We print large pictures on walls from lifting platforms and want to stop doing it by hand. We need a six-axis industrial robot arm that carries a printing head.

1. Volume: 400 a year.
2. Load: 40 kg at the tool flange, head included, in every position. Its centre of gravity may lie 150 mm in front of the flange and 50 mm off its axis. The flange follows ISO 9409-1-80-6-M8.
3. Reach: at least 2.25 m from the shoulder axis to the middle of the wrist.
4. Movement: a full 360° turn on the base, since the head is purged behind the arm. The wrist bends at least 120° each way.
5. Speed: at least 150°/s on the three main axes and 200°/s on the wrist axes, also when they move together.
6. Repeatability: 0.1 mm when a point is approached the same way.
7. Paint, air and data must reach the head with nothing hanging round the wrist, where it would touch wet paint.
8. Environment: 5 to 45 °C, paint mist, and solvent vapour that must not be ignited.
9. Platform: six M16 bolts in two rows 450 mm apart, at 288 mm pitch. The foot must stand within 750 × 550 mm. Total mass is at most 700 kg.
10. Supply: 3 × 400 V and 24 V from a separate cabinet, which also holds the drives.
11. Safety: the arm must hold its position when power fails, and each axis must be releasable by hand. A full-speed overrun on the base must not damage the main structure.
12. Makers: we have machining, gear cutting, sheet metal, welding, moulding, printing and electronics assembly, with foundries, heat treaters and catalogue suppliers within reach.

The designer's answer:

**What 40 kg does to each axis**

The load weighs 392 N. With the arm stretched level, it hangs 2.82 m from the shoulder and 1.72 m from the elbow. That is 1,105 N m at axis 2 and 675 N m at axis 3. By my mass estimates the links raise these to about 3,200 and 1,150 N m. Weight beyond the elbow therefore matters most.

**Reach and links**

A 1,095 mm lower arm and an elbow offset of 175 mm put the middle of the straight wrist at 1,095 + √(175² + 1,417.6²) = 2,523 mm from the shoulder.

The lower arm is a closed box, 244 × 140 mm, with 9 mm walls and 14 mm round the shoulder. At axis 2's peak of 7,800 N m its windowed section sees about 20 MPa. Iron would weigh 2.7 times as much for the same walls, so every moving link is A356 aluminium. The foot stands still and is cast iron.

At 400 a year, sand casting suits these hollow shapes, and only seats and faces are milled. It asks for 1.5° of draft, cores with openings, and 3 mm or so of stock on milled faces. Thin flat lids are laser-cut.

**Getting the lines through a wrist that bends 120°**

A plain wrist with one bending joint puts the whole bend in one place and pushes the hoses outside. I split the wrist into three segments instead. Their axes meet at fixed angles of 35°, 70° and 35°. Turning the middle wedge by 180° bends the wrist by 140°, while the lines inside only rotate through three bends that never get sharper. Nylon guides with a 26 mm bore keep a 17 mm liner off the gears.

Toothed rims on the first and third segments mesh across the wedge, so the third turns back as the wedge turns. Wedge and flange are driven by bevel gears of module 3.

**Where the wrist motors go**

Three geared motors of 4.74 kg each at the wrist would add 14.2 × 9.81 × 1.35 = 188 N m to axis 3. The drive shafts that this saves take off only about 90 N m, and axis 3 has no room for the difference. So the motors sit behind the elbow and drive through three concentric steel tubes of 80, 60 and 38 mm. The price is wind-up: the middle tube, 60 × 2 mm and 1,212 mm long, twists 7.7 mrad at 155 N m. For heavy tools the controller must compensate that, from the tool's mass and centre of gravity.

Each motor gives 2.4 N m × 25 × 55/17 = 194 N m at its tube, or 155 N m at 80% efficiency. The load asks at most:

- axis 4: 392 N × 0.343 m = 134 N m
- axis 5: 392 N × 0.311 m × 2 sin 35° = 140 N m
- axis 6: 392 N × 0.05 m = 20 N m

What is left carries the wrist's own weight and friction.

**Main axes with a hole in the middle**

The motor harness must pass through axes 1 to 3, and the paint liner through axis 1, so a motor on the axis is out. Each motor stands beside its axis and drives a centre wheel on a bought hollow cycloidal reducer with built-in main bearings. A pressed-in tube keeps oil from the cables and leaves 82 mm clear at axes 1 and 2, and 42 mm at axis 3.

| Axis | Motor at stall | Ratio | At 80% efficiency | Rated |
|---|---|---|---|---|
| 1 | 32 N m | 96/26 × 36 = 133 | 3,400 N m | 1,960 N m |
| 2 | 42 N m | 133 | 4,470 N m | 3,400 N m |
| 3 | 13.5 N m | 76/22 × 40 = 138 | 1,490 N m | 1,200 N m |

The margin between the last two columns is for 45 °C inside closed castings. Brakes of 45 N m on axes 1 and 2 hold 45 × 132.9 = 5,980 N m. The elbow's 16 N m holds 2,210 N m.

The spur gears are case-hardened 16MnCr5, turned and hobbed. The wrist's drive tubes and their splined ends are 42CrMo4, welded together.

**A full turn and still a hard stop**

A dog on the turntable against a fixed block would lose 14° each way to their widths and stop the arm at ±166°. So the dog pushes a loose iron slider, which travels another 16° along a trough before it meets a buffer. Contact comes at ±182°.

Behind each buffer stands an aluminium tube, 32 × 4 mm. The drive's peak push is 4,900 N m / 0.218 m = 22.5 kN, which the tube bears. In a full-speed overrun it should fold at about 68 kN. Over 71 mm that takes 4.8 kJ, against an estimated 4.6 kJ. The tube is then renewed. Axes 2 and 3 meet polyurethane bumpers.

**Vapour, cables and hoses**

Purge air enters at the foot, passes every motor through the cable tubes and leaves by a 10 mbar relief valve at the elbow. The cabinet gives power only while a second fitting in the foot shows overpressure.

The motor harness lies loose in a sleeve across each main axis and is tied to a bracket on both sides. Paint, air and data pass axis 1 inside, then run in an outside hose to a regulator on the forearm, then back through the elbow and down the inner tube. Inside the motor rooms they stay in an unbroken liner, so a leak shows at the ends.

By hand, a board behind the foot's lid opens a brake only while that axis's button and an enabling button are both held. It needs 24 V and the purge in a power cut too, when someone may be pinned. So the cabinet needs a 24 V battery of 17 Ah, which gives 4 A for 17 / 4 = 4.2 hours: 3.6 A for all six brakes, and the rest for the purge's control. Beside it must stand a 50-litre bottle of air at 200 bar, which takes over before the overpressure is lost. Throttled to 40 litres a minute, its 50 × 200 = 10,000 litres last about four hours. Neither is in the model yet. Released, axes 2 and 3 sink, so the arm must be held up first.

**Building and servicing it**

The order is foot, collar, first reducer, turntable and gear lid, then the frame with its reducer and motor, then the lower arm. The elbow is built on a bench. The three drive shafts are bonded into their wheels while they can still be seen, and the forearm slides over them. The wrist is built from the wedge outward, with shims ground to set the bevel meshes, and plugs onto the sliding splines.

Each wrist motor comes out from behind on its own flange, by two screws. Hoods and lids open every motor room.

**Check against the brief**

- Volume: not shown yet. Sand-cast links, milled seats and laser-cut lids suit 400 a year, but the hours per arm must be summed and set against the makers' capacity.
- 40 kg: to be tested. By calculation axis 3 takes about 1,150 of 1,200 N m, axis 2 takes 3,200 of 3,400, and the load alone takes 134 and 140 of 155 on axes 4 and 5. With margins this thin on estimated masses, the first arm must be weighed and run at full load.
- Flange: met, ISO 9409-1-80-6-M8, with six M8 on an 80 mm circle.
- Reach: met, 2.52 m against 2.25 m.
- Turn and bend: met, ±180° and 140° each way, against 360° in all and 120°.
- Speed: to be tested under load. The motors turn fast enough: axes 1 to 3 reach 175°/s, at 3,880 to 4,030 rpm, and axes 4 and 6 together at 200°/s ask 5,390 of 6,000 rpm. But lifting the full load at 150°/s takes 3,200 × 2.62 / 0.8 = 10.5 kW at axis 2 and 3.8 kW at axis 3, which their motors of 7.9 and 3.3 kW can give only briefly. Whether that is enough must be worked out from the printing cycle's mean load.
- Repeatability: to be tested. The weak spot is reversal: 0.04 mm of play in the middle tube's spline, at 24.5 mm radius, can show as nearly 1 mm at the nozzles unless weight holds the gears to one side. If one-way approaches show it too, that spline needs a fit without play.
- Lines inside the wrist: met. The bends are tight for the liner, so it is a wearing part.
- Vapour: missed with the parts chosen so far, and the purge is still to be tested and assessed. Purging covers the motors, but not the plugs outside the foot, the 24 V regulator on the forearm or the print module in the head, and the foot's backup battery stays live without it, as does the measuring board, whose turn counters it feeds. These need approval of their own, so before release each must give way to a type certified for solvent vapour. Which certified types carry these currents and signals, and fit these places, has still to be worked out; the model doesn't have them yet.
- Paint mist: to be tested by spraying. Purge guards the motor rooms, but not the process tray and the head, which have weep holes.
- Temperature: to be tested at 5 and 45 °C.
- Platform: met, the foot's sole is 676 × 496 mm on the six bolts. The hose loop above it reaches about 0.2 m further out to one side and 0.45 m in front. I estimate 14 kN m of tilt in an emergency stop: sideways 14,000 / (3 × 0.45) = 10.4 kN a bolt, and about 16 kN on a corner bolt diagonally. The platform must bear that. Nor may it tip: before an arm is bolted to it, its stability at full height must be proven against the 14 kN m and the sideways thrust of such a stop, whose leverage grows with the height. The stop also tilts the base reducer, whose main bearings are listed for 8,800 N m; its maker must state their shock limit.
- Mass: estimates run from 540 to 615 kg, under 700; to be weighed.
- Supply: met, by one power socket (40 A poles for at most 18 A continuous) and one signal socket in the foot, with 24 V for the head through the hose coupler.
- Power failure: met by spring brakes on all six axes: 5,980 N m against 3,200 at axis 2, 2,210 against 1,150 at axis 3, and 3.2 × 25 × 55/17 = 259 against the load's 140 in the wrist. Hand release: to be tested with the mains and the air supply cut. Battery and bottle, once added, last about four hours by calculation, but only if 40 litres a minute hold the overpressure, for without it the cabinet cuts the brakes' 24 V as well. The first arm must show that before release.
- Overrun: to be tested by folding tubes, then by running the first arm into its stop at full load and speed. The tubes' 4.8 kJ is only 4% above the estimate, and dog and collar must stay whole. First the energy must be reckoned from weighed links, and tubes and trough lengthened if it exceeds 4.8 kJ.

design.py (build123d, millimetres) builds the pieces and their assembly, and ends with product, the parts list, where each made piece names the folder of its shop programs. Its other words: bodies: what moves as one, the first standing still; joins: how the copies of a body hold; joints: a tree, each at 0 in the pose drawn; stops: copies that meet at the end of a range; loops: pins that close a linkage; couples: gears, screws, belts and cables; followers: pushed along until they touch; order: each copy with the way it comes from, and how far; show: about six seconds of the product at work; stands: false if it is held, hung or bolted down; mounted: what a wall, door or bench holds; pushed: stays until it is moved on; carries: the load of its use; yearly: how many are made in a year; spec: the ratings, loads, sizes and flows of such a product; drives: what moves each axis; tools: tool points with their payload; harnesses: wires and cables with their ends, holds and runs, cut to length; tolerances: datums, sizes and fits that matter, by piece. Part 1 of 6:

FILE: design.py
"""Six-axis painting robot with a hollow wrist, a printing head and its hose."""

import functools
import math
from bisect import bisect
from itertools import accumulate
from typing import NamedTuple

from build123d import *


def sin(angle):
    return math.sin(math.radians(angle))


def cos(angle):
    return math.cos(math.radians(angle))


def polar(radius, angle):
    return radius * cos(angle), radius * sin(angle)


def ring(circle, count, first=0.0):
    return [polar(circle / 2, first + 360 * k / count) for k in range(count)]


def grid(xs, ys):
    return [(x, y) for x in xs for y in ys]


def spot(place, x=0.0, y=0.0, z=0.0):
    return list((place * Pos(x, y, z)).position)


def way(place, x=0.0, y=0.0, z=0.0):
    return list(((place * Pos(x, y, z)).position - place.position).normalized())


def top(z, x=0.0, y=0.0):
    return Plane((x, y, z), (1, 0, 0), (0, 0, 1))


def under(z, x=0.0, y=0.0):
    return Plane((x, y, z), (1, 0, 0), (0, 0, -1))


def near(y, x=0.0, z=0.0):
    return Plane((x, y, z), (1, 0, 0), (0, -1, 0))


def far(y, x=0.0, z=0.0):
    return Plane((x, y, z), (1, 0, 0), (0, 1, 0))


def front(x, y=0.0, z=0.0):
    return Plane((x, y, z), (0, 1, 0), (1, 0, 0))


def rear(x, y=0.0, z=0.0):
    return Plane((x, y, z), (0, -1, 0), (-1, 0, 0))


def flipped(points):
    """The same points, seen from the other side."""
    return [(x, -y) for x, y in points]


class Facing(NamedTuple):
    """A milled plane: a ring between two diameters, or a rectangle."""
    plane: Plane
    size: tuple
    round: bool = True
    stock: float = 4.5
    corner: float = 1


class BackFacing(Facing):
    """A ring behind a flange, milled from the flange's side with a side and face cutter."""


class EdgeBreak(NamedTuple):
    """A small chamfer round the outside of each cut face that lies in the plane, or round its slots."""
    plane: Plane
    slots: bool = False

    def loops(self, part):
        level = [face for face in part.faces().filter_by(GeomType.PLANE) if abs(self.plane.to_local_coords(face.center()).Z) < 0.01]
        level = [face for face in level if face.normal_at().dot(self.plane.z_dir) > 0.9999]
        if self.slots:
            return [wire for face in level for wire in face.inner_wires() if len(wire.edges()) > 2]
        return [face.outer_wire() for face in level]


class Bore(NamedTuple):
    """A round seat that runs into the metal from its plane; cored: the hole that is there before."""
    plane: Plane
    d: float
    depth: float
    cored: float = 0
    lead: float = 0.8


class Spigot(NamedTuple):
    """A round boss whose end lies in the plane; the metal round it is cleared to the diameter clear."""
    plane: Plane
    d: float
    depth: float
    clear: float
    lead: float = 0.8


class Holes(NamedTuple):
    """Like holes that start on a plane. kind: plain, tapped or reamed; head: a counterbore's diameter and depth; sink: a countersink's diameter; flare: the chamfer on a spot face's mouth, whose hole has its edge broken too."""
    plane: Plane
    points: list
    d: float
    depth: float
    kind: str = "plain"
    head: tuple = ()
    sink: float = 0
    flare: float = 0

    def places(self, lift=0.0):
        return [self.plane.location * Pos(x, y, lift) for x, y in self.points]


class Notches(NamedTuple):
    """Radial slots with round ends, evenly spaced from +X, that reach from one radius to another."""
    plane: Plane
    inner: float
    outer: float
    width: float
    depth: float
    count: int


class Reducer(NamedTuple):
    """A hollow cycloidal reducer. z = 0 is its output face."""
    flange: float
    body: float
    carrier: float
    sleeve: float
    bore: float
    length: float
    step: float
    thick: float
    case_ring: list
    case_screw: float
    output_ring: list
    wheel_ring: list
    wheel_at: float


class Motor(NamedTuple):
    """A servo motor. z = 0 is its flange face, and its shaft points to -z."""
    square: float
    length: float
    flange: float
    pilot: float
    circle: float
    screw: float
    shaft: float
    shaft_length: float
    key: float
    key_top: float


class Mesh(NamedTuple):
    module: float
    wheel: int
    pinion: int
    width: float
    backlash: float  # taken off each gear's teeth

    @property
    def centres(self):
        return self.module * (self.wheel + self.pinion) / 2

    @property
    def ratio(self):
        return self.wheel / self.pinion

    def pinion_turn(self, bearing):
        """How the pinion stands when it lies at that bearing from the wheel."""
        return bearing + 180 + 180 / self.pinion + bearing * self.ratio


class Guide(NamedTuple):
    """A bent sleeve. Its two legs run from the origin, the first along +z, and lie in bores that turn round them."""
    bend: float
    radius: float
    lengths: tuple
    bores: tuple

    def legs(self):
        return zip((Pos(), Rot(0, 180 - self.bend, 0)), self.lengths, self.bores)


PITCH = {3: 0.5, 4: 0.7, 5: 0.8, 6: 1, 8: 1.25, 10: 1.5, 12: 1.75, 14: 1.5, 16: 2, 20: 1.5, 25: 1.5}
CLEAR = {3: 3.4, 4: 4.5, 5: 5.5, 6: 6.6, 8: 9, 10: 11, 12: 13.5, 16: 17.5}
DRAFT, STOCK = 1.5, 3
EDGE_BREAK, CAST_EDGE, PAD_EDGE = 0.4, 3, 7  # cut edges are broken, cast ones rounded; a pad's round is deeper than its stock, so that its milled face ends blunt
DOWN = (Align.CENTER, Align.CENTER, Align.MAX)
FLIP = Rot(180, 0, 0)

# Axes
SHOULDER_HEIGHT, LOWER_ARM, ELBOW_OFFSET, FOREARM_END = 915, 1095, 175, 1300
KNUCKLE, WRIST_LINK, WRIST_SKEW, FLANGE_FACE = 1348, 85, 35, 75
LEAN, DIP, WRIST_TURN = 35, 50, 120
SHOULDER_RANGE, ELBOW_RANGE = (-90, 150), (-180, 75)

# Reducers, motors and gears
REDUCER_1 = Reducer(368, 310, 260, 122, 96, 92, 22, 25, ring(340, 16, 11.25), 12, ring(220, 12, 15), ring(109, 6), 49)
REDUCER_2 = Reducer(430, 370, 320, 122, 96, 92, 27, 25, ring(400, 16, 11.25), 12, ring(264, 18, 10), ring(109, 6), -98)
REDUCER_3 = Reducer(250, 210, 180, 76, 54, 72, 27, 18, ring(230, 12, 15), 10, ring(144, 12, 15), ring(65, 6), -78)
MAIN_RATIO, ELBOW_RATIO, GEARHEAD_RATIO = 36, 40, 25
MAIN_MOTOR = Motor(180, 280, 18, 114.3, 200, 12, 35, 54, 10, 20.5)
SHOULDER_MOTOR = MAIN_MOTOR._replace(length=320)
ELBOW_MOTOR = Motor(130, 250, 12, 110, 145, 8, 22, 44, 6, 13.5)
WRIST_MOTOR = Motor(80, 225, 80, 52, 62, 5, 16, 36, 5, 10)  # its flange is a planetary gearhead
MAIN_MESH, ELBOW_MESH, WRIST_MESH = Mesh(3, 96, 26, 25, 0.08), Mesh(2, 76, 22, 18, 0.08), Mesh(2, 55, 17, 16, 0.02)
SEAT_100, SEAT_60, SEAT_40 = 50.005, 30.005, 20.005  # radii of ball bearing journals, k5
SLIP_100, SLIP_90, SLIP_60, NEEDLE_TRACK = 49.995, 44.995, 29.995, 12.485  # radii in the clamped crossed roller bearings, h5, and in the needle cups
HOUSING_125, HOUSING_115, HOUSING_90, HOUSING_78, HOUSING_62, HOUSING_52 = 62.51, 57.51, 45.01, 39.01, 31.01, 26.01  # radii of bearing bores, H6
HOUSING_32 = 15.985  # R6, for a drawn cup in aluminium
MOTOR_1_BEARING, MOTOR_2_BEARING = 175, -24
WRIST_MOTOR_BEARINGS = {4: 0, 5: 120, 6: 240}
MOTOR_1_AT, MOTOR_2_AT = polar(MAIN_MESH.centres, MOTOR_1_BEARING), polar(MAIN_MESH.centres, MOTOR_2_BEARING)
MAIN_TUBE, ELBOW_TUBE, TUBE_STEP = 90, 50, 2  # the press seat is larger than the seal's track, which passes it untouched
MAIN_SEAL, ELBOW_SEAL, FLANGE_SEAL, ROLL_SEAL, RIM_SEAL = (90, 110, 12), (50, 72, 8), (70, 80, 5), (106, 112, 3.5), (136, 142, 4)
ROLL_BEARING, WRIST_BEARING, FLANGE_BEARING, BEVEL_BEARING = (100, 125, 13), (90, 115, 13), (60, 90, 13), (40, 62, 12)
LARGE_BEARING, MIDDLE_BEARING, SMALL_BEARING, PINION_BEARING = (100, 125, 13), (60, 78, 10), (40, 52, 7), (25, 32, 12)
WASHERS = {12: (13, 24, 2.5), 16: (17, 30, 3)}  # ISO 7089
CLOCK_PIN, MASTER_PIN, ZERO_MARK = 8, 10, 3  # a diamond pin clocks each screw ring; a gauge pin finds the zero of axes 1 to 3, dimples that of the wrist

# Foot
SOLE_LENGTH, SOLE_WIDTH, SOLE_THICK, SOLE_X, SOLE_STRIPS, SOLE_STRIP = 676, 496, 28, -212, (-288, 0, 288), 84
FOOT_TOP, FOOT_HALF, FOOT_HEAD, FOOT_WALL, FOOT_PILOT = 486, 150, 195, 11, 270
BOX_CORNER, BOX_SLOPE, BOX_LENGTH, BOX_DEPTH = (-350, 516), 32, 236, 136
BOX = Pos(BOX_CORNER[0], 0, BOX_CORNER[1]) * Rot(0, -BOX_SLOPE, 0)
LID_FACE = Plane(BOX * Pos(-BOX_LENGTH / 2, 0, 0) * Rot(0, 0, -90))
NOSE_FACE = Plane(BOX * rear(-BOX_LENGTH, 0, -BOX_DEPTH / 2).location)
LID, LID_WINDOW, NOSE_PLATE, NOSE_WINDOW, PANEL, TAPPED_PANEL = (264, 210), (216, 162), (264, 112), (216, 68), 3, 5
RUBBER, GASKET = 1, 0.8  # rubber sheet, and what a lid squeezes it to
BOTTOM_FACE, BOTTOM_PLATE, BOTTOM_WINDOW, BOTTOM_LEDGE = under(8, -175), (440, 260), (400, 220), 42
BOTTOM_TAPS = Holes(BOTTOM_FACE, grid((-189, -63, 63, 189), (-120, 120)) + grid((-210, 210), (-45, 45)), 6, 14, "tapped")
FLOOR_HOLES = Holes(top(SOLE_THICK + 6, SOLE_X), grid(SOLE_STRIPS, (-225, 225)), 18.5, SOLE_THICK + 6, head=(36, 8), flare=6)  # M16 floor bolts
TOOLING_HOLE = 8  # by these a casting is pinned and screwed to its fixture
FOOT_PIN_HOLES = Holes(top(SOLE_THICK + 1, SOLE_X), grid((-225, 225), (-230, 230)), TOOLING_HOLE, SOLE_THICK + 7, sink=9)
FOOT_TAPS = Holes(top(FOOT_TOP), REDUCER_1.case_ring, 12, 22, "tapped")
LID_TAPS = Holes(LID_FACE, grid((-120, 0, 120), (-93, 93)), 6, 16, "tapped")
NOSE_TAPS = Holes(NOSE_FACE, grid((-120, 0, 120), (-45, 45)), 6, 16, "tapped")
FOOT_INLET = Holes(far(FOOT_HALF + 8, -290, 330), [(0, 0)], 25, 24, "tapped")
EARTH_TAP = Holes(far(FOOT_HALF, -420, 340), [(0, 0)], 6, FOOT_WALL + 2, "tapped")
PURGE_INLETS = Holes(far(FOOT_HALF, -205, 200), [(-25, 0), (25, 0)], 14, FOOT_WALL + 2, "tapped")  # purge air, and the line that senses its pressure
MANIFOLD_AT = Pos(68, 0, 228) * Rot(0, -12, 0)
MANIFOLD_WALL, MANIFOLD_POCKET = 18, (60, 100, 12)  # the pad is cored out from inside
MANIFOLD_TAPS = Holes(Plane(MANIFOLD_AT * front(0).location), [(0, -48), (0, 48)], 6, 12, "tapped")

# Collar round reducer 1
OUTPUT_1 = 592
SEAT_1 = OUTPUT_1 - REDUCER_1.step - REDUCER_1.thick
COLLAR_TOP, COLLAR_RIBS, COLLAR_RIB_TIP, COLLAR_PAD, COLLAR_SPIGOT = 579, 12, 222, 226, FOOT_PILOT - 0.06
STAY_TAPS = Holes(front(COLLAR_PAD, 0, 545), grid((-22, 22), (-16, 16)), 8, 18, "tapped")
GUTTER_FACE, GUTTER_BEARINGS = COLLAR_PAD - 8, (210, 300)
GUTTER_PORTS = [Holes(Plane(Rot(0, 0, angle) * front(GUTTER_FACE, 0, 556).location), [(0, 0)], 20, 30, "tapped") for angle in GUTTER_BEARINGS]  # empty the gutter round the reducer
BASE_OIL_DRAIN = Holes(far(FOOT_HEAD + 3, 0, FOOT_TOP + 13), [(0, 0)], 14, 18, "tapped", head=(20, 4))
BASE_OIL_WAY = Holes(BASE_OIL_DRAIN.plane, [(0, 0)], 8, 50)

# Stop of axis 1: a dog under the turntable pushes a slider along a trough in the collar, so that the axis gets just past 180 degrees each way
# At each end a buffer stands on a tube that bears the drive's push, but folds in a full-speed overrun and is then renewed
STOP_BEARING, TROUGH, TROUGH_FLOOR, TROUGH_WALL, TROUGH_HALF = 132, (200, 246), 537, 16, 71  # halves are angles about axis 1
SLIDER_HALF, SLIDER_SWING, SLIDER_PLAY, SLIDER_HEIGHT, SLIDER_NOSE, NOSE_HALF, NOSE_HEIGHT = 16, 16, 1.5, 41, (213, 233), 9, 25
DOG_GROOVE, DOG_ROOF, DOG_HALF = (208, 238), 606, 5
CRUSH_TUBE, CRUSH_WALL, CRUSH_LENGTH, CRUSH_RADIUS, BUFFER_LENGTH = 32, 4, 117, 228, 15
CRUSH_SKEW = math.degrees(math.asin((CRUSH_LENGTH + BUFFER_LENGTH) / 2 / CRUSH_RADIUS))  # buffer and tube lie on a chord
STOP = Rot(0, 0, STOP_BEARING)
STOP_COVER, STOP_COVER_TAPS = 2, Holes(Plane(STOP * Pos(0, 0, COLLAR_TOP)), [polar(TROUGH[1] + TROUGH_WALL / 2, angle) for angle in (-66, -22, 22, 66)], 5, 13, "tapped")
MASTER_RADIUS, MASTER_BEARING = 229, 45
BASE_MASTER = [polar(MASTER_RADIUS, MASTER_BEARING)]
# The two in the trough also drain it
COLLAR_TOOLING = Holes(top(COLLAR_TOP), [(213, 0), *(polar(CRUSH_RADIUS, STOP_BEARING + angle) for angle in (-47, 47))], TOOLING_HOLE, 72)

# Turntable and its lid
TABLE_UNDER, TABLE_RIM, TABLE_FLOOR, TABLE_TOP, FRAME_UNDER = 585, 622, 622, 672, 690
TABLE_RADIUS, NECK_RADIUS, TABLE_FLAT, NECK_FLAT, STEP, GEAR_ROOM, PINION_ROOM = 245, 220, 195, 180, (600, 300), 304, 92
FRAME_BOLTS = grid((-280, 280), (-124, 124))
FRAME_DOWELS = [(-215, -122), (215, 126)]
TABLE_HOLES = Holes(top(TABLE_FLOOR), REDUCER_1.output_ring, CLEAR[12], TABLE_FLOOR - OUTPUT_1)
TABLE_BOLT_HOLES = Holes(under(TABLE_RIM - 8), flipped(FRAME_BOLTS), CLEAR[16], 58, head=(32, 31))
MOTOR_1_TAPS = Holes(top(FRAME_UNDER, *MOTOR_1_AT), ring(MAIN_MOTOR.circle, 4, 45), 12, FRAME_UNDER - TABLE_TOP, "tapped")
GEAR_LID_SCREWS = grid((-95, 95), (-165, 165))
BASE_OIL_FILL = Holes(top(FRAME_UNDER), [(55, 85)], 14, FRAME_UNDER - TABLE_TOP, "tapped")

# Frame
FRAME_HALF, FRAME_WALL, FRAME_RIM, FRAME_FLOOR, HOOD_END = 160, 12, 164, 714, 278
FRAME_CORNERS = [(318, FRAME_UNDER - 5.5, 45), (318, 985, 75), (175, 1115, 200), (0, 1198, 130)]  # x, z, radius
OUTPUT_Y, MOTOR_2_SEAT = -217, -70
SEAT_2 = OUTPUT_Y + REDUCER_2.step + REDUCER_2.thick
FRAME_TAPS = Holes(near(SEAT_2, 0, SHOULDER_HEIGHT), REDUCER_2.case_ring, 12, 23, "tapped")
MOTOR_2_TAPS = Holes(far(MOTOR_2_SEAT, MOTOR_2_AT[0], SHOULDER_HEIGHT + MOTOR_2_AT[1]), ring(MAIN_MOTOR.circle, 4, 45), 12, 25, "tapped")
SHOULDER_OIL_PORTS = Holes(far(MOTOR_2_SEAT - 10.5, 45, SHOULDER_HEIGHT), [(0, -130), (0, 130)], 14, 14, "tapped", head=(20, 3))  # fill and drain
HOOD_SCREWS = [(side * x, z) for side in (-1, 1) for x, z in ((100, 707), (294, 740), (294, 940), (165, 1088))] + [(0, 1160)]
HOOD_TAPS = Holes(far(FRAME_RIM), flipped(HOOD_SCREWS), 6, 20, "tapped")
FRAME_OUTLET = Holes(far(HOOD_END, 0, SHOULDER_HEIGHT), [(0, 0)], 25, 12, "tapped")
BUMPER, BUMPER_BEARING, BUMPER_RADIUS, BUMPER_SEAT = (84, 34, 44), 52, 236, 18
BUMPER_AT = Plane(near(SEAT_2, 0, SHOULDER_HEIGHT).location * Rot(0, 0, BUMPER_BEARING) * Pos(0, BUMPER_RADIUS))
BUMPER_TAPS = Holes(BUMPER_AT, [(-22, 0), (22, 0)], 12, 20, "tapped")
# Two swivel hoist rings here lift the frame, or the whole robot with its arm folded
FRAME_LIFTING_TAPS = [Holes(Plane(Pos(side * 102, -60, 1148) * Rot(0, side * 25, 0) * Rot(DRAFT, 0, 0)), [(0, 0)], 16, 32, "tapped") for side in (-1, 1)]

# Lower arm
ARM_INNER, ARM_OUTER, ARM_PAD, ARM_WIDTH, ARM_WALL, HUB_FLOOR = -212, -352, -355, 244, 9, -242
ARM_MIDDLE = (ARM_INNER + ARM_OUTER) / 2
HUB_WALL, HUB_WALL_END, HUB_WALL_TAPER = 14, 130, 5  # round the shoulder the wall is thicker, and runs out along the beam
SHOULDER_RIM, ELBOW_RIM = HUB_WALL + 1, ARM_WALL + 1  # the seats of both caps are cored out from behind
CABLE_WAY_END = 42  # the window under the elbow cap's tail ends round, for the beam's twist runs past it
SHOULDER_HUB, ELBOW_HUB, SHOULDER_CAP, ELBOW_CAP, CAP_TAIL, CAP_HEIGHT = 186, 158, 338, 152, (124, 222), 30
SHOULDER_HOLES = Holes(near(HUB_FLOOR), REDUCER_2.output_ring, CLEAR[12], OUTPUT_Y - HUB_FLOOR)
ELBOW_HOLES = Holes(near(HUB_FLOOR, 0, LOWER_ARM), REDUCER_3.output_ring, CLEAR[12], OUTPUT_Y - HUB_FLOOR)
SHOULDER_CAP_TAPS = Holes(near(ARM_PAD), ring(318, 6), 5, 16, "tapped")
ELBOW_CAP_TAPS = Holes(near(ARM_PAD, 0, LOWER_ARM), [(-122, 0), (122, 0)], 6, 14, "tapped")
ARM_LID_TAPS = Holes(far(ARM_INNER, 0, 550), grid((-52, 52), (-52, 52)), 6, 15, "tapped")
ARM_EARTH_TAP = Holes(far(ARM_INNER, -30, 660), [(0, 0)], 6, ARM_WALL + 2, "tapped")
LOWER_POST_TAPS = Holes(rear(-128, ARM_MIDDLE, 355), [(0, -62), (0, 62)], 8, 17, "tapped")
UPPER_POST_TAPS = Holes(rear(-160, ARM_MIDDLE, 1032), [(0, -38), (0, 38)], 8, 16, "tapped")
ARM_FACE_TAPS = Holes(near(ARM_OUTER, 40, 551), [(-66, 0), (-18, 0), (18, 0)], 6, ARM_WALL, "tapped", sink=6.4)
ARM_LIFTING_TAP = Holes(rear(-ARM_WIDTH / 2, ARM_MIDDLE, 500), [(0, 0)], 12, 22, "tapped", sink=13)
# Two ears on the hub meet the frame's bumper just past the ends of axis 2; a bumper at the elbow meets the drum just past those of axis 3
EAR, EAR_END, EAR_OFFSET, EAR_RADIUS, OVERRUN = (40, 34), -183, 58.5, 232, 2
LUG_BACK = ARM_MIDDLE - CAST_EDGE  # ears and bumper lug reach past the parting by their rounds
EARS = [Plane(far(ARM_MIDDLE).location * Rot(0, 0, -BUMPER_BEARING - limit - side * OVERRUN) * Pos(-side * EAR_OFFSET, -EAR_RADIUS)) for side, limit in zip((-1, 1), SHOULDER_RANGE)]
ELBOW_BUMPER_TAPS = BUMPER_TAPS._replace(plane=Plane(far(-200, 0, LOWER_ARM).location * Rot(0, 0, 116.5) * Pos(0, -155)))
ARM_MASTERS = [Holes(EARS[1].offset(EAR_END - ARM_MIDDLE), [(0, 0)], MASTER_PIN, EAR_END - LUG_BACK, "reamed"),
               Holes(ELBOW_BUMPER_TAPS.plane, [(-62, 0)], MASTER_PIN, ELBOW_BUMPER_TAPS.plane.origin.Y - LUG_BACK, "reamed")]
SHOULDER_MASTER, ELBOW_MASTER = (holes.places()[0].position for holes in ARM_MASTERS)
FRAME_MASTER = Holes(near(-FRAME_HALF, SHOULDER_MASTER.X, SHOULDER_MASTER.Z + SHOULDER_HEIGHT), [(0, 0)], MASTER_PIN, 12, "reamed")
HOUSING_MASTER = Holes(near(-152, ELBOW_MASTER.X, ELBOW_MASTER.Z - LOWER_ARM - ELBOW_OFFSET), [(0, 0)], MASTER_PIN, 10, "reamed")
ARM_TOOLING = [Holes(EARS[0].offset(EAR_END - ARM_MIDDLE), [(0, 0)], TOOLING_HOLE, EAR_END - LUG_BACK), Holes(far(ARM_MIDDLE + 34, -149, 1009), [(0, 0)], TOOLING_HOLE, 68)]

# Elbow housing, from the point of axis 4 over axis 3
DRUM, DRUM_RADIUS, DRUM_BOSS, ELBOW_HALF, ELBOW_WALL, ELBOW_SIDE = (-42, 42), 170, 122, 145, 9, 158
NECK_END, NECK, NECK_OPENING, NECK_DROP, MOTOR_HOOD_END = -222, (272, 258), (240, 222), -11, -338
NOSE_END, NOSE_FLANGE, NOSE_PILOT = 388, 157, 236
SEAT_3, MOTOR_3_SEAT = OUTPUT_Y + REDUCER_3.step + REDUCER_3.thick, -100
GEARHEAD_FACE, PLATE_REAR, CASE_REAR, CASE_FLOOR, BULKHEAD, CASE_RADIUS = -100, -90, -76, -18, 16, 96
WHEEL_AT = {6: -72, 5: -54, 4: -36}
CASE_BOLTS, CASE_DOWELS = ring(146, 3, 52) + ring(146, 3, 68), [polar(82, 40), polar(82, 200)]
ELBOW_TAPS = Holes(near(SEAT_3, 0, -ELBOW_OFFSET), REDUCER_3.case_ring, 10, 20, "tapped")
MOTOR_3_TAPS = Holes(far(MOTOR_3_SEAT, ELBOW_MESH.centres, -ELBOW_OFFSET), ring(ELBOW_MOTOR.circle, 4, 45), 8, 19, "tapped")
MOTOR_3_PAD, MOTOR_3_FACE = (136, 136, 18), Facing(MOTOR_3_TAPS.plane, (144, 144), False, corner=25)
ELBOW_OIL_PORTS = Holes(far(MOTOR_3_SEAT - 2.5, 0, -ELBOW_OFFSET), [(20, -60), (-45, 51)], 14, 14, "tapped", head=(20, 3))  # fill and drain
NOSE_FLANGE_TAPS = Holes(front(NOSE_END), ring(288, 12, 15), 10, 20, "tapped")
NOSE_RIM_TAPS = [Holes(Plane(Rot(angle, 0, 0) * near(-NOSE_FLANGE, NOSE_END - 9).location), [(0, 0)], 8, 12, "tapped") for angle in (-55, 55)]
NECK_TAPS = Holes(rear(NECK_END, 0, NECK_DROP), grid((-30, 30), (-121, 121)) + [(-112, 104), (112, 104), (112, -104)], 4, 11, "tapped")
SIDE_SCREWS = [(-66, -265), (-105, -85), (35, -72), (168, -78), (140, -263), (35, -264)]
SIDE_WINDOW = [(-94, -90), (176, -90), (176, -253), (-92, -253, 30)]
SIDE_RIM, SIDE_RELIEF = 13, [(-113, -70), (175, -70, 8), (175, -252), (-93, -252, 10)]  # the window's rim is cored out from behind
SIDE_TAPS = Holes(far(ELBOW_SIDE), flipped(SIDE_SCREWS), 6, 15, "tapped")
PURGE_PORT = Holes(near(-152, 161, -24), [(0, 0)], 20, 26, "tapped")
FEED_RIB, FEED_RIB_THICK = (130, 50), 19  # on the bulkhead; through it the hub is fed from the drum's side as it freezes
BULKHEAD_TOOLING = Holes(rear(BULKHEAD + 8), grid((-90, 90), (-52, 52)), TOOLING_HOLE, 11)
ELBOW_LIFTING_TAP = Holes(top(212, -45), [(0, 0)], 12, 22, "tapped")
HOOD_BULGE, SIDE_PLATE = rear(NECK_END, 82, -88), 8
BREATHER_PORT = Holes(rear(MOTOR_HOOD_END, 0, NECK_DROP), [(0, 0)], 20, 10, "tapped")
SIDE_GLANDS = Holes(top(SIDE_PLATE), flipped([(-30, -202), (-15, -125), (-72, -112)]), 25, SIDE_PLATE, "tapped")
WING_TIE = (185, 70)  # of the liner that runs to the wrist

# Forearm: x, half height, half width, fullness
FOREARM_ROWS = [(400, 151, 151, 2), (490, 129, 118, 2.5), (600, 121, 104, 3.2), (850, 112, 96, 3.4), (1050, 98, 88, 3.2), (1190, 84, 80, 2.5), (1255, 77, 74.5, 2), (1303, 74, 74, 2)]
FOREARM_WALL, FOREARM_FLANGE, TRAY_Y = 5, 18, 116
CORE_WINDOWS = (725, 965)
TRAY_CORNERS = [(440, -188), (1200, -92), (1200, 70), (900, 104), (575, 110)]
TRAY_LUGS, TRAY_SLOTS = [(152, 36, 8, 451, 180), (60, 60, 8, 905, -120)], [(50, 22, 4, 407, 180), (46, 18, 4, 905, -134)]
TRAY_TAPS = Holes(far(TRAY_Y), grid((610, 845, 1080), (-42, 42)), 6, 15, "tapped")
COVER_SCREWS = [(540, -166), (850, -127), (1165, -87), (1165, 65), (850, 96), (620, 100)]
TRAY_WEEP_HOLES = [(1150, -62), (505, -142)]  # show a leak
COVER_HEIGHT, COVER_WALL, COVER_FLANGE, COVER_DRAFT = 100, 2.5, 18, 6
REGULATOR_X, REGULATOR_FOOT = 962, 5  # on the last four holes of the tray
FOREARM_PORT = Holes(near(-102, 731), [(0, 0)], 8, 14, "tapped")

# Wrist, each size along an axis from its knuckle
BALL_RADIUS, RIM_FACE, RIM_SEAT, RIM_RADIUS, WEDGE_FACE, WEDGE_RADIUS, RIM_SCREW_SUNK = 82.5, 27, 5, 68, 57.5, 97, 4
BEVEL_MODULE, BEVEL_ADDENDUM, BEVEL_DEDENDUM, BEVEL_WIDTH = 3, 2.4, 3, 9.5  # stub teeth
SMALL_TEETH, LARGE_TEETH, RIM_TEETH = 22, 35, 45
BEVEL_BACKLASH, SHIM = 0.005, 1  # each bevel has a shim behind it, which is ground at assembly to between 0.7 and 1.3, until the mesh just runs free
DRAW, JOURNAL_END, HUB_END, OUTPUT_END = 1, 72, 41.5, 44  # the two pieces that clamp a crossed roller bearing stay this far apart, beyond these ends
SLEEVE_PILOT, HUB_PILOT, TOOL_PILOT = 65.98, 50.01, 25  # radii of ground pilots
ROOT_FACE, SEAL_RING_WIDTH = 47, 8  # the seal of axis 4 runs on a hardened ring
SLEEVE_END, SLEEVE_LENGTH, ROLL_NUT_WIDTH = 80, 32, 7  # the bearing of axis 4 goes into its sleeve from the front, and its nut carries the seal
ROLL_FRONT = ROOT_FACE + SEAL_RING_WIDTH
ROLL_REAR = ROLL_FRONT + ROLL_BEARING[2]
HUB_SHOULDER, INNER_CLAMP, OUTER_CLAMP = 24, 50, 54  # where a bearing of axis 5 starts on its hub, and the radii to which its rings are clamped
RIM_SHOULDER = WRIST_LINK - HUB_SHOULDER - WRIST_BEARING[2]
ROLL_THREAD, NUT_THREAD, TIE_THREAD, OUTPUT_PILOT = 127, 118, 34, SLIP_60  # the threads have 1 mm pitch
DRIVE_TUBES, TUBE_WALLS, TUBE_ENDS = {4: 80, 5: 60, 6: 38}, {4: 2, 5: 2, 6: 4}, {4: (55, 1217), 5: (27, 1239), 6: (-37, 1265)}
SPLINE_TEETH, STUB_BORES, SPLINE_PLAY = {4: 72, 5: 49, 6: 32}, {4: 64, 5: 41, 6: 25}, 0.04  # involute splines of module 1; the play comes off the stub's teeth
STUB_SPIGOT, STUB_COLLAR, SPLINE_START, SPLINE_END, SPLINE_DEPTH = 30, 6, 21, 37, 28
STUB_SEATS, STUB_PLAY = {axis: d / 2 - TUBE_WALLS[axis] + 0.2 for axis, d in DRIVE_TUBES.items()}, 0.03  # radii to which the tubes' ends are ground out
# Three bent guides line the way through the wrist; an O-ring on each leg keeps the grease out of it
GUIDE_BORE, GUIDE_NECK, GUIDE_PLAY, TIE_BORE, KNUCKLE_BORE = 26, 24, 0.3, 30, 35
GUIDE_CORD, GUIDE_GROOVE, GUIDE_LAND = 2, (2.6, 1.65), 5  # the groove's width, its floor under the running bore, and its place from the leg's end
KNUCKLE_GUIDE, WEDGE_GUIDE = Guide(WRIST_SKEW, 48, (27, 29.5), (KNUCKLE_BORE, TIE_BORE)), Guide(2 * WRIST_SKEW, 55, (54.5, 54.5), (TIE_BORE, TIE_BORE))
HIRTH_TEETH, HIRTH_TIP, IDLER_JOINT, SLEEVE_RING, SPACER = 16, 1.2, 37, 74, 32
# The bend driver overhangs a matched set of angular contact bearings, two in tandem and the last back to back with them; a nut clamps their inner rings
BEND_SHOULDER, BEND_BEARINGS, BEND_THREAD, BEND_NUT_RADIUS, BEND_NUT_WIDTH, BEND_TAIL, BEND_END, ROLL_HUB_SHOULDER = 37, 3, 60, 34.5, 8, 29.2, 92, 90  # the nut slips over the tail's radius
BEND_CLAMP = BEND_SHOULDER + SHIM + BEND_BEARINGS * MIDDLE_BEARING[2]
HUB_SCREWS, JOURNAL_SCREWS, NOSE_SCREWS, OUTPUT_SCREWS = ring(76, 12, 15), ring(89, 12, 15), ring(102, 8, 22.5), ring(41, 8, 22.5)
HUB_PINS, JOURNAL_PINS, OUTPUT_PINS = ring(80, 4), ring(89, 4), ring(50, 4)  # the pins carry the torque, the screws clamp
SPRING_PIN_D = 5  # nominal diameter: that of the drilled hole
SPRING_PIN_L = 20  # length
SPRING_PIN_WALL = 1  # wall thickness
SPRING_PIN_CHAMFER = 1  # length of the tapered ends
SPRING_PIN_SLOT = 0.6  # slot width, fitted
RADIAL_ANGLES = [22.5 + 45 * k for k in range(8)]
TOOL_TAPS = Holes(top(FLANGE_FACE), ring(80, 6, 30), 8, 12, "tapped")  # ISO 9409-1-80-6-M8
OBLIQUE = Rot(0, 180 - WRIST_SKEW, 0)

# Printing head
ADAPTER, ADAPTER_LENGTH, ADAPTER_END, ADAPTER_SPIGOT = 104, 56, 78, 62
HEAD_CORNERS = [(-58, 14), (45, -56), (274, -58), (274, 106), (0, 108)]  # from the adapter's shoulder
HEAD_HALF, HEAD_FRONT, HEAD_MIDDLE, HEAD_WALL = 62, 274, 24, 4
NOZZLE_SCREWS, MODULE_SCREWS = grid((-44, 44), (-65, 65)), grid((-22, 22), (-48, 48))
NOZZLE_PLATE, DRIP_CUP, HEAD_GROOVE = (2 * HEAD_HALF, 166, 25), (HEAD_FRONT - 58, -58), (110, 38)
HEAD_PORTS = [Holes(near(-HEAD_HALF - 1, 208, -39), [(0, 0)], 20, 20, "tapped", head=(26, 2), flare=EDGE_BREAK),
              Holes(Plane(Pos(-28, 0, 63) * Rot(0, -58, 0)), [(0, 0)], 20, 14, "tapped", head=(26, 2))]  # by these the drip cup is rinsed and the liner's gland is seen
HEAD_SIDE_TAP = Holes(near(-HEAD_HALF - 1, 85, -42), [(0, 0)], 6, 15, "tapped", head=(12, 2), flare=EDGE_BREAK)
HEAD_WEEP_HOLE = Holes(under(DRIP_CUP[1] - 15, DRIP_CUP[0] + 20), [(0, 0)], 3, 6)  # shows a leak

# Hose
HOSE, HOLDER_REACH, POST, POST_SLANT, POST_PLATE = 60, 50, 34, 15, 8
LOWER_POST, UPPER_POST, HOLDER_TILT = 188, 48, 40
LINER, WRIST_LINER, WRIST_LINER_OUTSIDE, GLAND_HOLE, GLAND_WALL = 14, 12, 17, 20.5, 4

# Harness brackets, boards and sockets
BRACKET_WIDTH, BRACKET_FOOT, BRACKET_LEG, BRACKET_SHEET, BRACKET_BEND, BRACKET_SCREWS = 36, 15, 72, 3, 6, [(0, -9), (0, 9)]
TIE_HOLE, TIE_EDGE, FOOT_BRACKET_LEG, ELBOW_BRACKET_LEG, BRACKET_ARM, BUNDLE_RADIUS = 7, 10, 240, 170, 76, 15
ELBOW_BRACKET_TAPS = Holes(far(MOTOR_3_SEAT, -50, -ELBOW_OFFSET), BRACKET_SCREWS, 5, 10, "tapped")
LID_BRACKET_TAPS = Holes(top(FRAME_UNDER, -BUNDLE_RADIUS - BRACKET_SHEET - BRACKET_FOOT, BRACKET_ARM), BRACKET_SCREWS, 5, 10, "tapped")
POWER_SOCKET_X, SIGNAL_SOCKET_X, FOOT_BRACKET_X, ARM_BRACKET_X = -36, 90, 48, 2
POWER_SOCKET_SCREWS, SIGNAL_SOCKET_SCREWS = grid((-65, 65), (-16, 16)), grid((-13, 13), (-13, 13))
MEASURING_BOARD, MEASURING_AT, MEASURING_HOLES = (136, 88), (-34, -30), grid((-63, 63), (-39, 39))
BRAKE_BOARD, BRAKE_AT, BRAKE_HOLES = (160, 52), (0, 48), grid((-75, 0, 75), (-21, 21))
BRAKE_BUTTONS, ENABLE_BUTTON, ENABLE_LAMP = [(x, 13) for x in (-60, -38, -16, 16, 38, 60)], (60, -13), (44, -13)
BATTERY_AT, BATTERY_HOLES, STANDOFF, BOARD = (78, -30), [(0, -36), (0, 36)], 12, 1.6

# Where the links stand
ARM = Pos(0, 0, SHOULDER_HEIGHT) * Rot(0, LEAN, 0)
FORE = ARM * Pos(0, 0, LOWER_ARM) * Rot(0, DIP - LEAN, 0) * Pos(0, 0, ELBOW_OFFSET)
ALONG = FORE * Rot(0, 90, 0)
AXIS_1 = Pos(0, 0, OUTPUT_1)
AXIS_2 = near(OUTPUT_Y, 0, SHOULDER_HEIGHT).location
AXIS_3 = FORE * near(OUTPUT_Y, 0, -ELBOW_OFFSET).location
SKEW, UNSKEW, LINK = Rot(0, WRIST_SKEW, 0), Rot(0, -WRIST_SKEW, 0), Pos(0, 0, WRIST_LINK)
BENT = way(SKEW * Rot(0, 0, WRIST_TURN) * UNSKEW * UNSKEW * Rot(0, 0, -WRIST_TURN) * SKEW, z=1)
ROLL = 180 - math.degrees(math.atan2(BENT[1], BENT[0]))
ROOT = ALONG * Pos(0, 0, KNUCKLE) * Rot(0, 0, ROLL)
WEDGE_IN = ROOT * SKEW * Rot(0, 0, WRIST_TURN)
WEDGE = WEDGE_IN * LINK * UNSKEW
WEDGE_OUT = WEDGE * UNSKEW * LINK
TIP = WEDGE_OUT * Rot(0, 0, -WRIST_TURN) * SKEW
SIDEWAYS = way(TIP.inverse(), y=1)
SPIN = math.degrees(math.atan2(SIDEWAYS[1], SIDEWAYS[0])) - 90
FLANGE = TIP * Rot(0, 0, SPIN)
HEAD_TILT = math.degrees(math.asin(way(FLANGE, z=1)[0]))
HEAD = FLANGE * Pos(0, 0, FLANGE_FACE + ADAPTER_LENGTH) * Rot(0, -HEAD_TILT, 0)
TUBE_TURN = {4: ROLL, 5: ROLL + WRIST_TURN, 6: ROLL + SPIN}


# Shapes and features that many pieces share

def outline(corners, radius=0.0, inset=0.0):
    """A polygon with rounded corners, drawn in by inset; a corner may bring a radius of its own."""
    area = sum(a[0] * b[1] - a[1] * b[0] for a, b in zip(corners, corners[1:] + corners[:1]))
    corners, bends = corners[::1 if area > 0 else -1], []
    for before, (x, y, *own), after in zip(corners[-1:] + corners[:-1], corners, corners[1:] + corners[:1]):
        back, on = (Vector(before[:2]) - Vector(x, y)).normalized(), (Vector(after[:2]) - Vector(x, y)).normalized()
        half, middle, convex = back.get_angle(on) / 2, (back + on).normalized(), math.copysign(1, on.cross(back).Z)
        corner, size = Vector(x, y) + middle * (convex * inset / sin(half)), max((own[0] if own else radius) - convex * inset, 0)
        reach = size * cos(half) / sin(half)
        bends.append([corner + back * reach, corner + middle * (size / sin(half) - size), corner + on * reach] if size else [corner])
    with BuildSketch() as shape:
        with BuildLine():
            for bend, following in zip(bends, bends[1:] + bends[:1]):
                if len(bend) == 3:
                    ThreePointArc(*bend)
                Line(bend[-1], following[0])
        make_face()
    return shape.sketch


def oblong(width, height, radius, x=0.0, y=0.0):
    with BuildSketch() as shape:
        with Locations((x, y)):
            RectangleRounded(width, height, radius)
    return shape.sketch


def disc(d):
    with BuildSketch() as shape:
        Circle(d / 2)
    return shape.sketch


def pad(plane, shape, height, taper=0.0, edge=0.0):
    """The shape raised from a plane, with draft and a rounded top edge."""
    with BuildPart() as raised:
        extrude(shape, amount=height, taper=taper)
        if edge:
            fillet(raised.faces().sort_by(Axis.Z)[-1].edges(), edge)
    return plane.location * raised.part


def slab(shape, half, edge, far_edge=0.0, middle=0.0, draft=DRAFT):
    """A cast body with that side outline, drafted both ways from its parting plane."""
    with BuildPart() as cast:
        add(pad(near(middle), shape, half, draft, edge))
        add(pad(near(middle), shape, half, draft, far_edge or edge).mirror(near(middle)))
    return cast.part


def lug(parting, shape, height):
    """A block that rises from the parting plane, with a rounded back."""
    with BuildPart() as block:
        add(pad(parting, shape, height, DRAFT))
        add(pad(parting, shape, CAST_EDGE, DRAFT, CAST_EDGE - 0.5).mirror(parting))
    return block.part


def eased(profile):
    """A half section (r, z) in which a third number breaks that corner."""
    points = []
    for before, (r, z, *size), after in zip(profile[-1:] + profile[:-1], profile, profile[1:] + profile[:1]):
        for other in (before, after) if size else ():
            share = size[0] / math.dist((r, z), other[:2])
            points.append((r + (other[0] - r) * share, z + (other[1] - z) * share))
        if not size:
            points.append((r, z))
    return points


def turned(profile):
    with BuildPart() as round_part:
        with BuildSketch(Plane.XZ):
            Polygon(*eased(profile), align=None)
        revolve(axis=Axis.Z)
    return round_part.part


def tube(bore, outer, start, end):
    return turned([(bore / 2, start), (outer / 2, start), (outer / 2, end), (bore / 2, end)])


def cutter(feature):
    """What a machined feature takes away, about its own plane."""
    if isinstance(feature, Facing):
        return tube(*feature.size, 0, feature.stock) if feature.round else pad(Plane.XY, oblong(*feature.size, feature.corner), feature.stock)
    if isinstance(feature, Notches):
        with BuildSketch() as slots:
            with PolarLocations((feature.inner + feature.outer + feature.width) / 2, feature.count):
                SlotOverall(feature.outer + feature.width - feature.inner, feature.width)
        return pad(top(-feature.depth), slots.sketch, feature.depth)
    r, depth = feature.d / 2, feature.depth
    if isinstance(feature, Bore):
        mouth = [(r + feature.lead, 0), (r, -feature.lead)] if feature.lead else [(r, 0)]
        return turned([(0, 0), *mouth, (r, -depth), (0, -depth)])
    if isinstance(feature, Spigot):
        end = [(r, -feature.lead), (r - feature.lead, 0)] if feature.lead else [(r, 0)]
        return turned([(feature.clear / 2, 0), (feature.clear / 2, -depth), (r, -depth), *end])
    mouth, end = [(0, 0), (r, 0)], [(0, -depth)]
    if feature.head:
        mouth = [(0, 0), (feature.head[0] / 2, 0), (feature.head[0] / 2, -feature.head[1]), (r, -feature.head[1])]
    if feature.flare:
        mouth[1:2] = [(feature.head[0] / 2 + feature.flare, 0), (feature.head[0] / 2, -feature.flare)]
        mouth[-1] += (EDGE_BREAK,)
    if feature.sink:
        wide, sunk = feature.head or (feature.sink, 0)
        point = [(wide / 2, 0.3 * (wide - feature.sink) - sunk)] if feature.head else []  # of the drill that sinks the seat
        mouth = [(0, 1), (wide / 2, 1), *point, (feature.sink / 2, -sunk), (r, r - feature.sink / 2 - sunk)]
    if feature.kind == "tapped":
        pitch = PITCH[feature.d]
        end = [(r - pitch / 2, -depth), (r - pitch / 2, -depth - 2 * pitch), (0, -depth - 2 * pitch)]
    return turned([*mouth, (r, -depth), *end])


def machine(*features):
    """Cuts facings, seats and holes into the part that is being built."""
    tools = [(cutter(feature), feature.places() if isinstance(feature, Holes) else [feature.plane.location]) for feature in features]
    add([place * tool for tool, places in tools for place in places], mode=Mode.SUBTRACT)


def broken_edges(part, breaks):
    return [edge for feature in breaks for loop in feature.loops(part) for edge in loop.edges()]


def plate_breaks(thick, slots=False):
    return [EdgeBreak(under(0), slots), EdgeBreak(top(thick), slots)]


def clearance(taps, thick, **more):
    """The holes of a piece that thick which is screwed to those tapped holes."""
    return Holes(taps.plane.offset(thick), taps.points, CLEAR[taps.d], thick, **more)


def pin_seat(plane, points):
    """Where a clocking pin is pressed in, on the circle of those screws."""
    return Holes(plane, [(round(math.hypot(*points[0])), 0)], CLOCK_PIN, CLOCK_PIN, "reamed")


def pin_mate(seat):
    """The hole for that pin's head in the other piece."""
    return seat._replace(plane=Plane(seat.plane.location * FLIP), depth=CLOCK_PIN + 1)


def spring_pin_holes(plane, points):
    return Holes(plane, points, SPRING_PIN_D, SPRING_PIN_L / 2 + 0.5)


def inner_boss(holes, d):
    """Metal inside a wall, which keeps a hole blind."""
    return pad(Plane(holes.places()[0] * FLIP), disc(d), holes.depth + holes.d - 2, 5)


def plate(shape, thick, *hole_sets):
    """A flat piece; each set of holes is a diameter and its points."""
    with BuildPart() as flat:
        with BuildSketch():
            add(shape)
            for d, points in hole_sets:
                with Locations(*points):
                    Circle(d / 2, mode=Mode.SUBTRACT)
        extrude(amount=thick)
    return flat.part


def casting(body, room, features, breaks=()):
    """The cast body less its core, machined."""
    with BuildPart() as cast:
        add(body)
        add(room, mode=Mode.SUBTRACT)
        machine(*features)
        if breaks:
            chamfer(broken_edges(cast.part, breaks), EDGE_BREAK)
    return cast.part


def section(x, high, wide, fullness):
    """An oval across X; both halves lean in from the parting plane y = 0 by the draft."""
    edges, lean = [], math.tan(math.radians(DRAFT)) * wide
    for side in (1, -1):
        turns = [k * math.pi / 400 for k in range(401)]
        rise = [abs(math.sin(t)) ** (2 / fullness) if 0 < k < 400 else 0 for k, t in enumerate(turns)]
        fine = [Vector(x, side * wide * r, (high - lean * r) * math.copysign(abs(math.cos(t)) ** (2 / fullness), math.cos(t))) for t, r in zip(turns, rise)]
        run = [0, *accumulate((b - a).length for a, b in zip(fine, fine[1:]))]
        marks = [(bisect(run, s := run[-1] * k / 12) - 1, s) for k in range(1, 12)]
        points = [fine[0], *(fine[i] + (fine[i + 1] - fine[i]) * ((s - run[i]) / (run[i + 1] - run[i])) for i, s in marks), fine[-1]]
        ways = [Vector(0, out * side * wide, -lean).normalized() * (run[-1] / 12) for out in (1, -1)]
        edges.append(Edge.make_spline(points, ways, parameters=list(range(13)), scale=False))
    return Wire(edges)


def lofted(rows, wall=0.0, count=20):
    """A smooth solid through the rows, or the room inside it; its sections lie at even steps and never overshoot."""
    rates = [[(v - u) / (b[0] - a[0]) for u, v in zip(a, b)] for a, b in zip(rows, rows[1:])]
    slopes = [rates[0], *([2 * p * q / (p + q) if p * q > 0 else 0 for p, q in zip(a, b)] for a, b in zip(rates, rates[1:])), rates[-1]]
    wires = []
    for i in range(count):
        x = rows[0][0] + (rows[-1][0] - rows[0][0]) * i / (count - 1)
        k = min(bisect([row[0] for row in rows], x), len(rows) - 1) - 1
        h = rows[k + 1][0] - rows[k][0]
        t = (x - rows[k][0]) / h
        _, high, wide, fullness = [(1 + 2 * t) * (1 - t) ** 2 * a + t * (1 - t) ** 2 * h * p + t * t * (3 - 2 * t) * b + t * t * (t - 1) * h * q
                                   for a, b, p, q in zip(rows[k], rows[k + 1], slopes[k], slopes[k + 1])]
        wires.append(section(x, high - wall, wide - wall, fullness))
    return Solid.make_loft(wires)


# Foot

def box_point(x, z):
    return tuple(spot(BOX, x, 0, z)[::2])


def foot_outline(stock=0.0, inset=0.0):
    end = -BOX_LENGTH - stock
    return outline([(-445, 6, 0), (95, 6, 0), (48, 150, 200), (48, 470, 0), (-222, 470, 0), (-262, BOX_CORNER[1] + 8, 30), (*box_point(15 - 1.6 * stock, stock), 30),
                    (*box_point(end, stock), 26), (*box_point(end, -BOX_DEPTH - 6), 26), (-396, 225, 50)], inset=inset)


@functools.cache
def foot_body():
    with BuildPart() as body:
        add(slab(foot_outline(stock=6), FOOT_HALF, 18))
        split(bisect_by=top(16))
        add(slab(oblong(SOLE_LENGTH, SOLE_THICK + 2, 9, SOLE_X, SOLE_THICK / 2 + 4), SOLE_WIDTH / 2, CAST_EDGE, draft=1))
        for x in SOLE_STRIPS:
            add(slab(oblong(SOLE_STRIP, 27.6, 6, SOLE_X + x, 8), SOLE_WIDTH / 2 - 2, 0, draft=1))
        add(turned([(0, 325), (40, 325), (172, 400), (FOOT_HEAD - 6, 418), (FOOT_HEAD, 440), (FOOT_HEAD, FOOT_TOP + STOCK), (0, FOOT_TOP + STOCK)]))
        for x, side in grid((-345, -75), (-1, 1)):  # gussets
            with BuildSketch(near(side * (FOOT_HALF - 5), x, 120)):
                RectangleRounded(22, 200, 7)
            with BuildSketch(near(side * (SOLE_WIDTH / 2 - 12), x, 22)):
                RectangleRounded(16, 16, 5)
            loft()
        add(pad(FOOT_INLET.plane.offset(-12), disc(84), 12, 8, CAST_EDGE))
        add(MANIFOLD_AT * slab(oblong(47 + STOCK, 126, PAD_EDGE + 2, (STOCK - 47) / 2), 43, PAD_EDGE))
    return body.part


@functools.cache
def foot_room():
    with BuildPart() as room:
        add(slab(foot_outline(inset=FOOT_WALL), FOOT_HALF - FOOT_WALL, 8))
        add(pad(top(FOOT_TOP - 36), disc(2 * FOOT_HEAD + 20), 40), mode=Mode.SUBTRACT)
        add(turned([(0, 338), (36, 338), (164, 411), (FOOT_HEAD - 14, 432), (FOOT_HEAD - 14, FOOT_TOP - 36, 8), (FOOT_PILOT / 2 - STOCK, FOOT_TOP - 36),
                    (FOOT_PILOT / 2 - STOCK, FOOT_TOP + 10), (0, FOOT_TOP + 10)]))
        add(pad(BOTTOM_FACE.offset(-37), oblong(*BOTTOM_WINDOW, 40), 60))
        add(pad(LID_FACE.offset(-25), oblong(*LID_WINDOW, 16), 35))
        add(pad(NOSE_FACE.offset(-25), oblong(*NOSE_WINDOW, 12), 35))
        add(pad(MANIFOLD_TAPS.plane.offset(-MANIFOLD_WALL - 35), oblong(*MANIFOLD_POCKET), 35, edge=6))
    return room.part

def bottom_recess():
    """The ledge for the bottom plate, as four milled strips."""
    length, width = (size + 4 for size in BOTTOM_PLATE)
    strips = [strip for side in (-1, 1) for strip in ((0, side * (width - BOTTOM_LEDGE) / 2, (length, BOTTOM_LEDGE)), (side * (length - BOTTOM_LEDGE) / 2, 0, (BOTTOM_LEDGE, width)))]
    return [Facing(Plane(BOTTOM_FACE.location * Pos(x, y)), size, False, BOTTOM_FACE.origin.Z, 10) for x, y, size in strips]


FOOT_PIN, COLLAR_PIN = (pin_seat(top(z), REDUCER_1.case_ring) for z in (FOOT_TOP, SEAT_1))
FOOT_CUTS = [FOOT_PIN_HOLES, *[Facing(under(0, SOLE_X + x), (SOLE_STRIP + 4, SOLE_WIDTH + 4), False, 6) for x in SOLE_STRIPS], *bottom_recess(), BOTTOM_TAPS,
             Facing(top(FOOT_TOP), (250, 400)), Bore(top(FOOT_TOP), FOOT_PILOT, 10, FOOT_PILOT - 6),
             Facing(LID_FACE, (310, BOX_LENGTH + 40), False, 7), Facing(NOSE_FACE, (310, BOX_DEPTH + 40), False, 7),
             Facing(MANIFOLD_TAPS.plane, (96, 134), False), FLOOR_HOLES, FOOT_TAPS, FOOT_PIN, LID_TAPS, NOSE_TAPS, FOOT_INLET, PURGE_INLETS, EARTH_TAP, MANIFOLD_TAPS]
FOOT_BREAKS = [EdgeBreak(top(FOOT_TOP))]


def make_foot():
    return casting(foot_body(), foot_room(), FOOT_CUTS, FOOT_BREAKS)


def arc_strip(inner, outer, half, skew=0.0, corner=0.0):
    """Part of a ring, half to each side of +X; its ends are turned from the radial by skew, about where the crush tubes meet them."""
    ends = [Vector(polar(CRUSH_RADIUS, half)) + Vector(polar(reach, half + skew)) for reach in (-70, 70)] + [Vector(polar(2 * outer, half / 2))]
    side = [(point.X, point.Y) for point in ends]
    with BuildSketch() as shape:
        Circle(outer)
        Circle(inner, mode=Mode.SUBTRACT)
        Polygon((0, 0), *flipped(side), *side[::-1], align=None, mode=Mode.INTERSECT)
        if corner:
            fillet(shape.vertices().filter_by(lambda v: abs(v.Y) > 1), corner)
    return shape.sketch


def trough_outline():
    return arc_strip(*TROUGH, SLIDER_HALF + SLIDER_SWING + 2 * CRUSH_SKEW, -CRUSH_SKEW, 2)


def collar_rib(rim):
    with BuildPart() as rib:
        add(pad(under(rim, COLLAR_RIB_TIP - 20), oblong(40, 16, 5), STOCK + 2, DRAFT))
        loft([rib.faces().sort_by(Axis.Z)[0], under(FOOT_TOP + 8, FOOT_HEAD - 7) * oblong(14, 10, 3).face()])
    return rib.part


def collar_blocks():
    """The ring with its ribs, the stay's pad, the trough, the gauge pin's lug and the ports' bosses."""
    rim = COLLAR_TOP + STOCK
    return [turned([(0, FOOT_TOP - 9), (FOOT_PILOT / 2 + 2, FOOT_TOP - 9), (FOOT_PILOT / 2 + 4, FOOT_TOP - STOCK), (FOOT_HEAD + 1, FOOT_TOP - STOCK), (FOOT_HEAD + 6, rim), (0, rim)]),
            *[Rot(0, 0, angle) * collar_rib(rim) for angle in range(15, 360, 360 // COLLAR_RIBS)],
            pad(under(rim, COLLAR_PAD - 20), oblong(48, 80, PAD_EDGE + 3), 72, DRAFT, PAD_EDGE),
            STOP * pad(under(rim), arc_strip(FOOT_HEAD - 15, TROUGH[1] + TROUGH_WALL, TROUGH_HALF, corner=6), rim - TROUGH_FLOOR + 14, DRAFT, CAST_EDGE),
            STOP * pad(under(rim), arc_strip(FOOT_HEAD - 15, COLLAR_PAD - 12, TROUGH_HALF + 4, corner=6), rim - TROUGH_FLOOR, DRAFT, CAST_EDGE),
            Rot(0, 0, MASTER_BEARING) * pad(under(rim, MASTER_RADIUS - 17), oblong(60, 26, 10), 24, DRAFT, CAST_EDGE),
            *[Rot(0, 0, angle) * pad(under(rim, GUTTER_FACE - 16), oblong(40, 44, PAD_EDGE + 3), 50, DRAFT, PAD_EDGE) for angle in GUTTER_BEARINGS]]


@functools.cache
def collar_body():
    with BuildPart() as body:
        add(collar_blocks())
    return body.part


def collar_room():
    wide, narrow, floor = REDUCER_1.flange / 2 + 6, REDUCER_1.body / 2 - STOCK, FOOT_TOP + 8
    with BuildPart() as room:
        add(turned([(0, FOOT_TOP - 12), (48, FOOT_TOP - 12), (48, floor), (narrow, floor, 3), (narrow, SEAT_1 + STOCK), (wide, SEAT_1 + STOCK), (wide, COLLAR_TOP + 6), (0, COLLAR_TOP + 6)]))
        add(STOP * pad(top(TROUGH_FLOOR), trough_outline(), COLLAR_TOP + 6 - TROUGH_FLOOR))
    return room.part


COLLAR_HOLES = clearance(FOOT_TAPS, SEAT_1 - FOOT_TOP)
COLLAR_CUTS = [Facing(top(COLLAR_TOP), (376, 527)), Bore(top(SEAT_1 + 4), REDUCER_1.flange + 8, 4, 300, 0), Bore(top(SEAT_1), REDUCER_1.body, 47, REDUCER_1.body - 6),
               Bore(top(FOOT_TOP + 8), MAIN_SEAL[1], MAIN_SEAL[2], 96), Facing(under(FOOT_TOP - 6), (90, 290)), Spigot(under(FOOT_TOP - 6), COLLAR_SPIGOT, 6, 404),
               Facing(STAY_TAPS.plane, (86, 86), False), *[Facing(port.plane, (50, 62), False) for port in GUTTER_PORTS],
               COLLAR_HOLES, STAY_TAPS, *GUTTER_PORTS, BASE_OIL_DRAIN, BASE_OIL_WAY, COLLAR_PIN, pin_mate(FOOT_PIN),
               Holes(top(COLLAR_TOP), BASE_MASTER, MASTER_PIN, 12, "reamed"), STOP_COVER_TAPS, COLLAR_TOOLING]
COLLAR_BREAKS = [EdgeBreak(top(COLLAR_TOP)), EdgeBreak(under(FOOT_TOP))]


def faced(block, edge):
    """The block milled down to that edge's plane, with the edge broken."""
    with BuildPart() as rest:
        add(block)
        split(bisect_by=edge.plane, keep=Keep.BOTTOM)
        chamfer(broken_edges(rest.part, [edge]), EDGE_BREAK)
    return rest.part


def make_collar():
    upper, lower = COLLAR_BREAKS
    return casting([faced(block, upper) for block in collar_blocks()], collar_room(), COLLAR_CUTS, [lower])


def make_stop_slider():  # runs in grease
    with BuildPart() as slider:
        add(pad(top(0), arc_strip(TROUGH[0] + SLIDER_PLAY, TROUGH[1] - SLIDER_PLAY, SLIDER_HALF, CRUSH_SKEW, 3), SLIDER_HEIGHT, DRAFT))
        add(pad(top(SLIDER_HEIGHT), arc_strip(*SLIDER_NOSE, NOSE_HALF), NOSE_HEIGHT, DRAFT))
    return slider.part


def make_crush_tube():
    return tube(CRUSH_TUBE - 2 * CRUSH_WALL, CRUSH_TUBE, 0, CRUSH_LENGTH)


STOP_COVER_BREAKS = [EdgeBreak(top(STOP_COVER, TROUGH[0]))]


def make_stop_cover():  # keeps slider and tubes in the trough, and leaves the nose its way
    shape = arc_strip(TROUGH[0] - 4, TROUGH[1] + TROUGH_WALL, TROUGH_HALF, corner=6) - arc_strip(TROUGH[0] - 20, SLIDER_NOSE[1] + 3, 47, corner=6)
    with BuildPart() as cover:
        add(plate(shape, STOP_COVER, (CLEAR[5], STOP_COVER_TAPS.points)))
        chamfer(broken_edges(cover.part, STOP_COVER_BREAKS), EDGE_BREAK)
    return cover.part


# Turntable and frame

def flatted(radius, flat):
    with BuildSketch() as shape:
        Circle(radius)
        Rectangle(2 * radius + 2, 2 * flat, mode=Mode.INTERSECT)
        fillet(shape.vertices(), 30)
    return shape.sketch


def neck_outline(inset=0.0):
    with BuildSketch() as shape:
        add(flatted(NECK_RADIUS - inset, NECK_FLAT - inset))
        RectangleRounded(STEP[0] - 2 * inset, STEP[1] - 2 * inset, 24 - inset)
        fillet(shape.vertices().filter_by(lambda v: abs(abs(v.Y) - STEP[1] / 2 + inset) < 0.01 and abs(v.X) < NECK_RADIUS), 25 + inset)
    return shape.sketch


@functools.cache
def turntable_body():
    inner, outer = DOG_GROOVE
    with BuildPart() as body:
        add(pad(under(TABLE_RIM), flatted(TABLE_RADIUS, TABLE_FLAT), TABLE_RIM - TABLE_UNDER, DRAFT, 4))
        add(pad(top(TABLE_RIM), neck_outline(), TABLE_TOP + STOCK - TABLE_RIM, DRAFT))
        add(turned([(inner, TABLE_UNDER), (outer, TABLE_UNDER), (outer - 0.6, DOG_ROOF, 2), (inner + 0.6, DOG_ROOF, 2)]), mode=Mode.SUBTRACT)
        for angle in (90, 270):  # the groove's rim ends blunt where it runs out at the flats
            add(Rot(0, 0, angle) * pad(top(TABLE_UNDER), arc_strip(inner + 10, TABLE_RADIUS + 10, 39), DOG_ROOF - TABLE_UNDER, DRAFT), mode=Mode.SUBTRACT)
        add(STOP * Rot(0, 0, 180) * pad(under(DOG_ROOF), arc_strip(inner - 2, outer + 1, DOG_HALF), DOG_ROOF - TABLE_UNDER, DRAFT))
    return body.part


def table_pockets():
    """The lightening pockets round the gear room."""
    with BuildSketch() as shape:
        add(neck_outline(14))
        Rectangle(STEP[0], 204, mode=Mode.INTERSECT)
        Circle(GEAR_ROOM / 2 + 10, mode=Mode.SUBTRACT)
        with Locations(MOTOR_1_AT):
            Circle(PINION_ROOM / 2 + 14, mode=Mode.SUBTRACT)
        fillet(shape.vertices(), 6)
    return shape.sketch
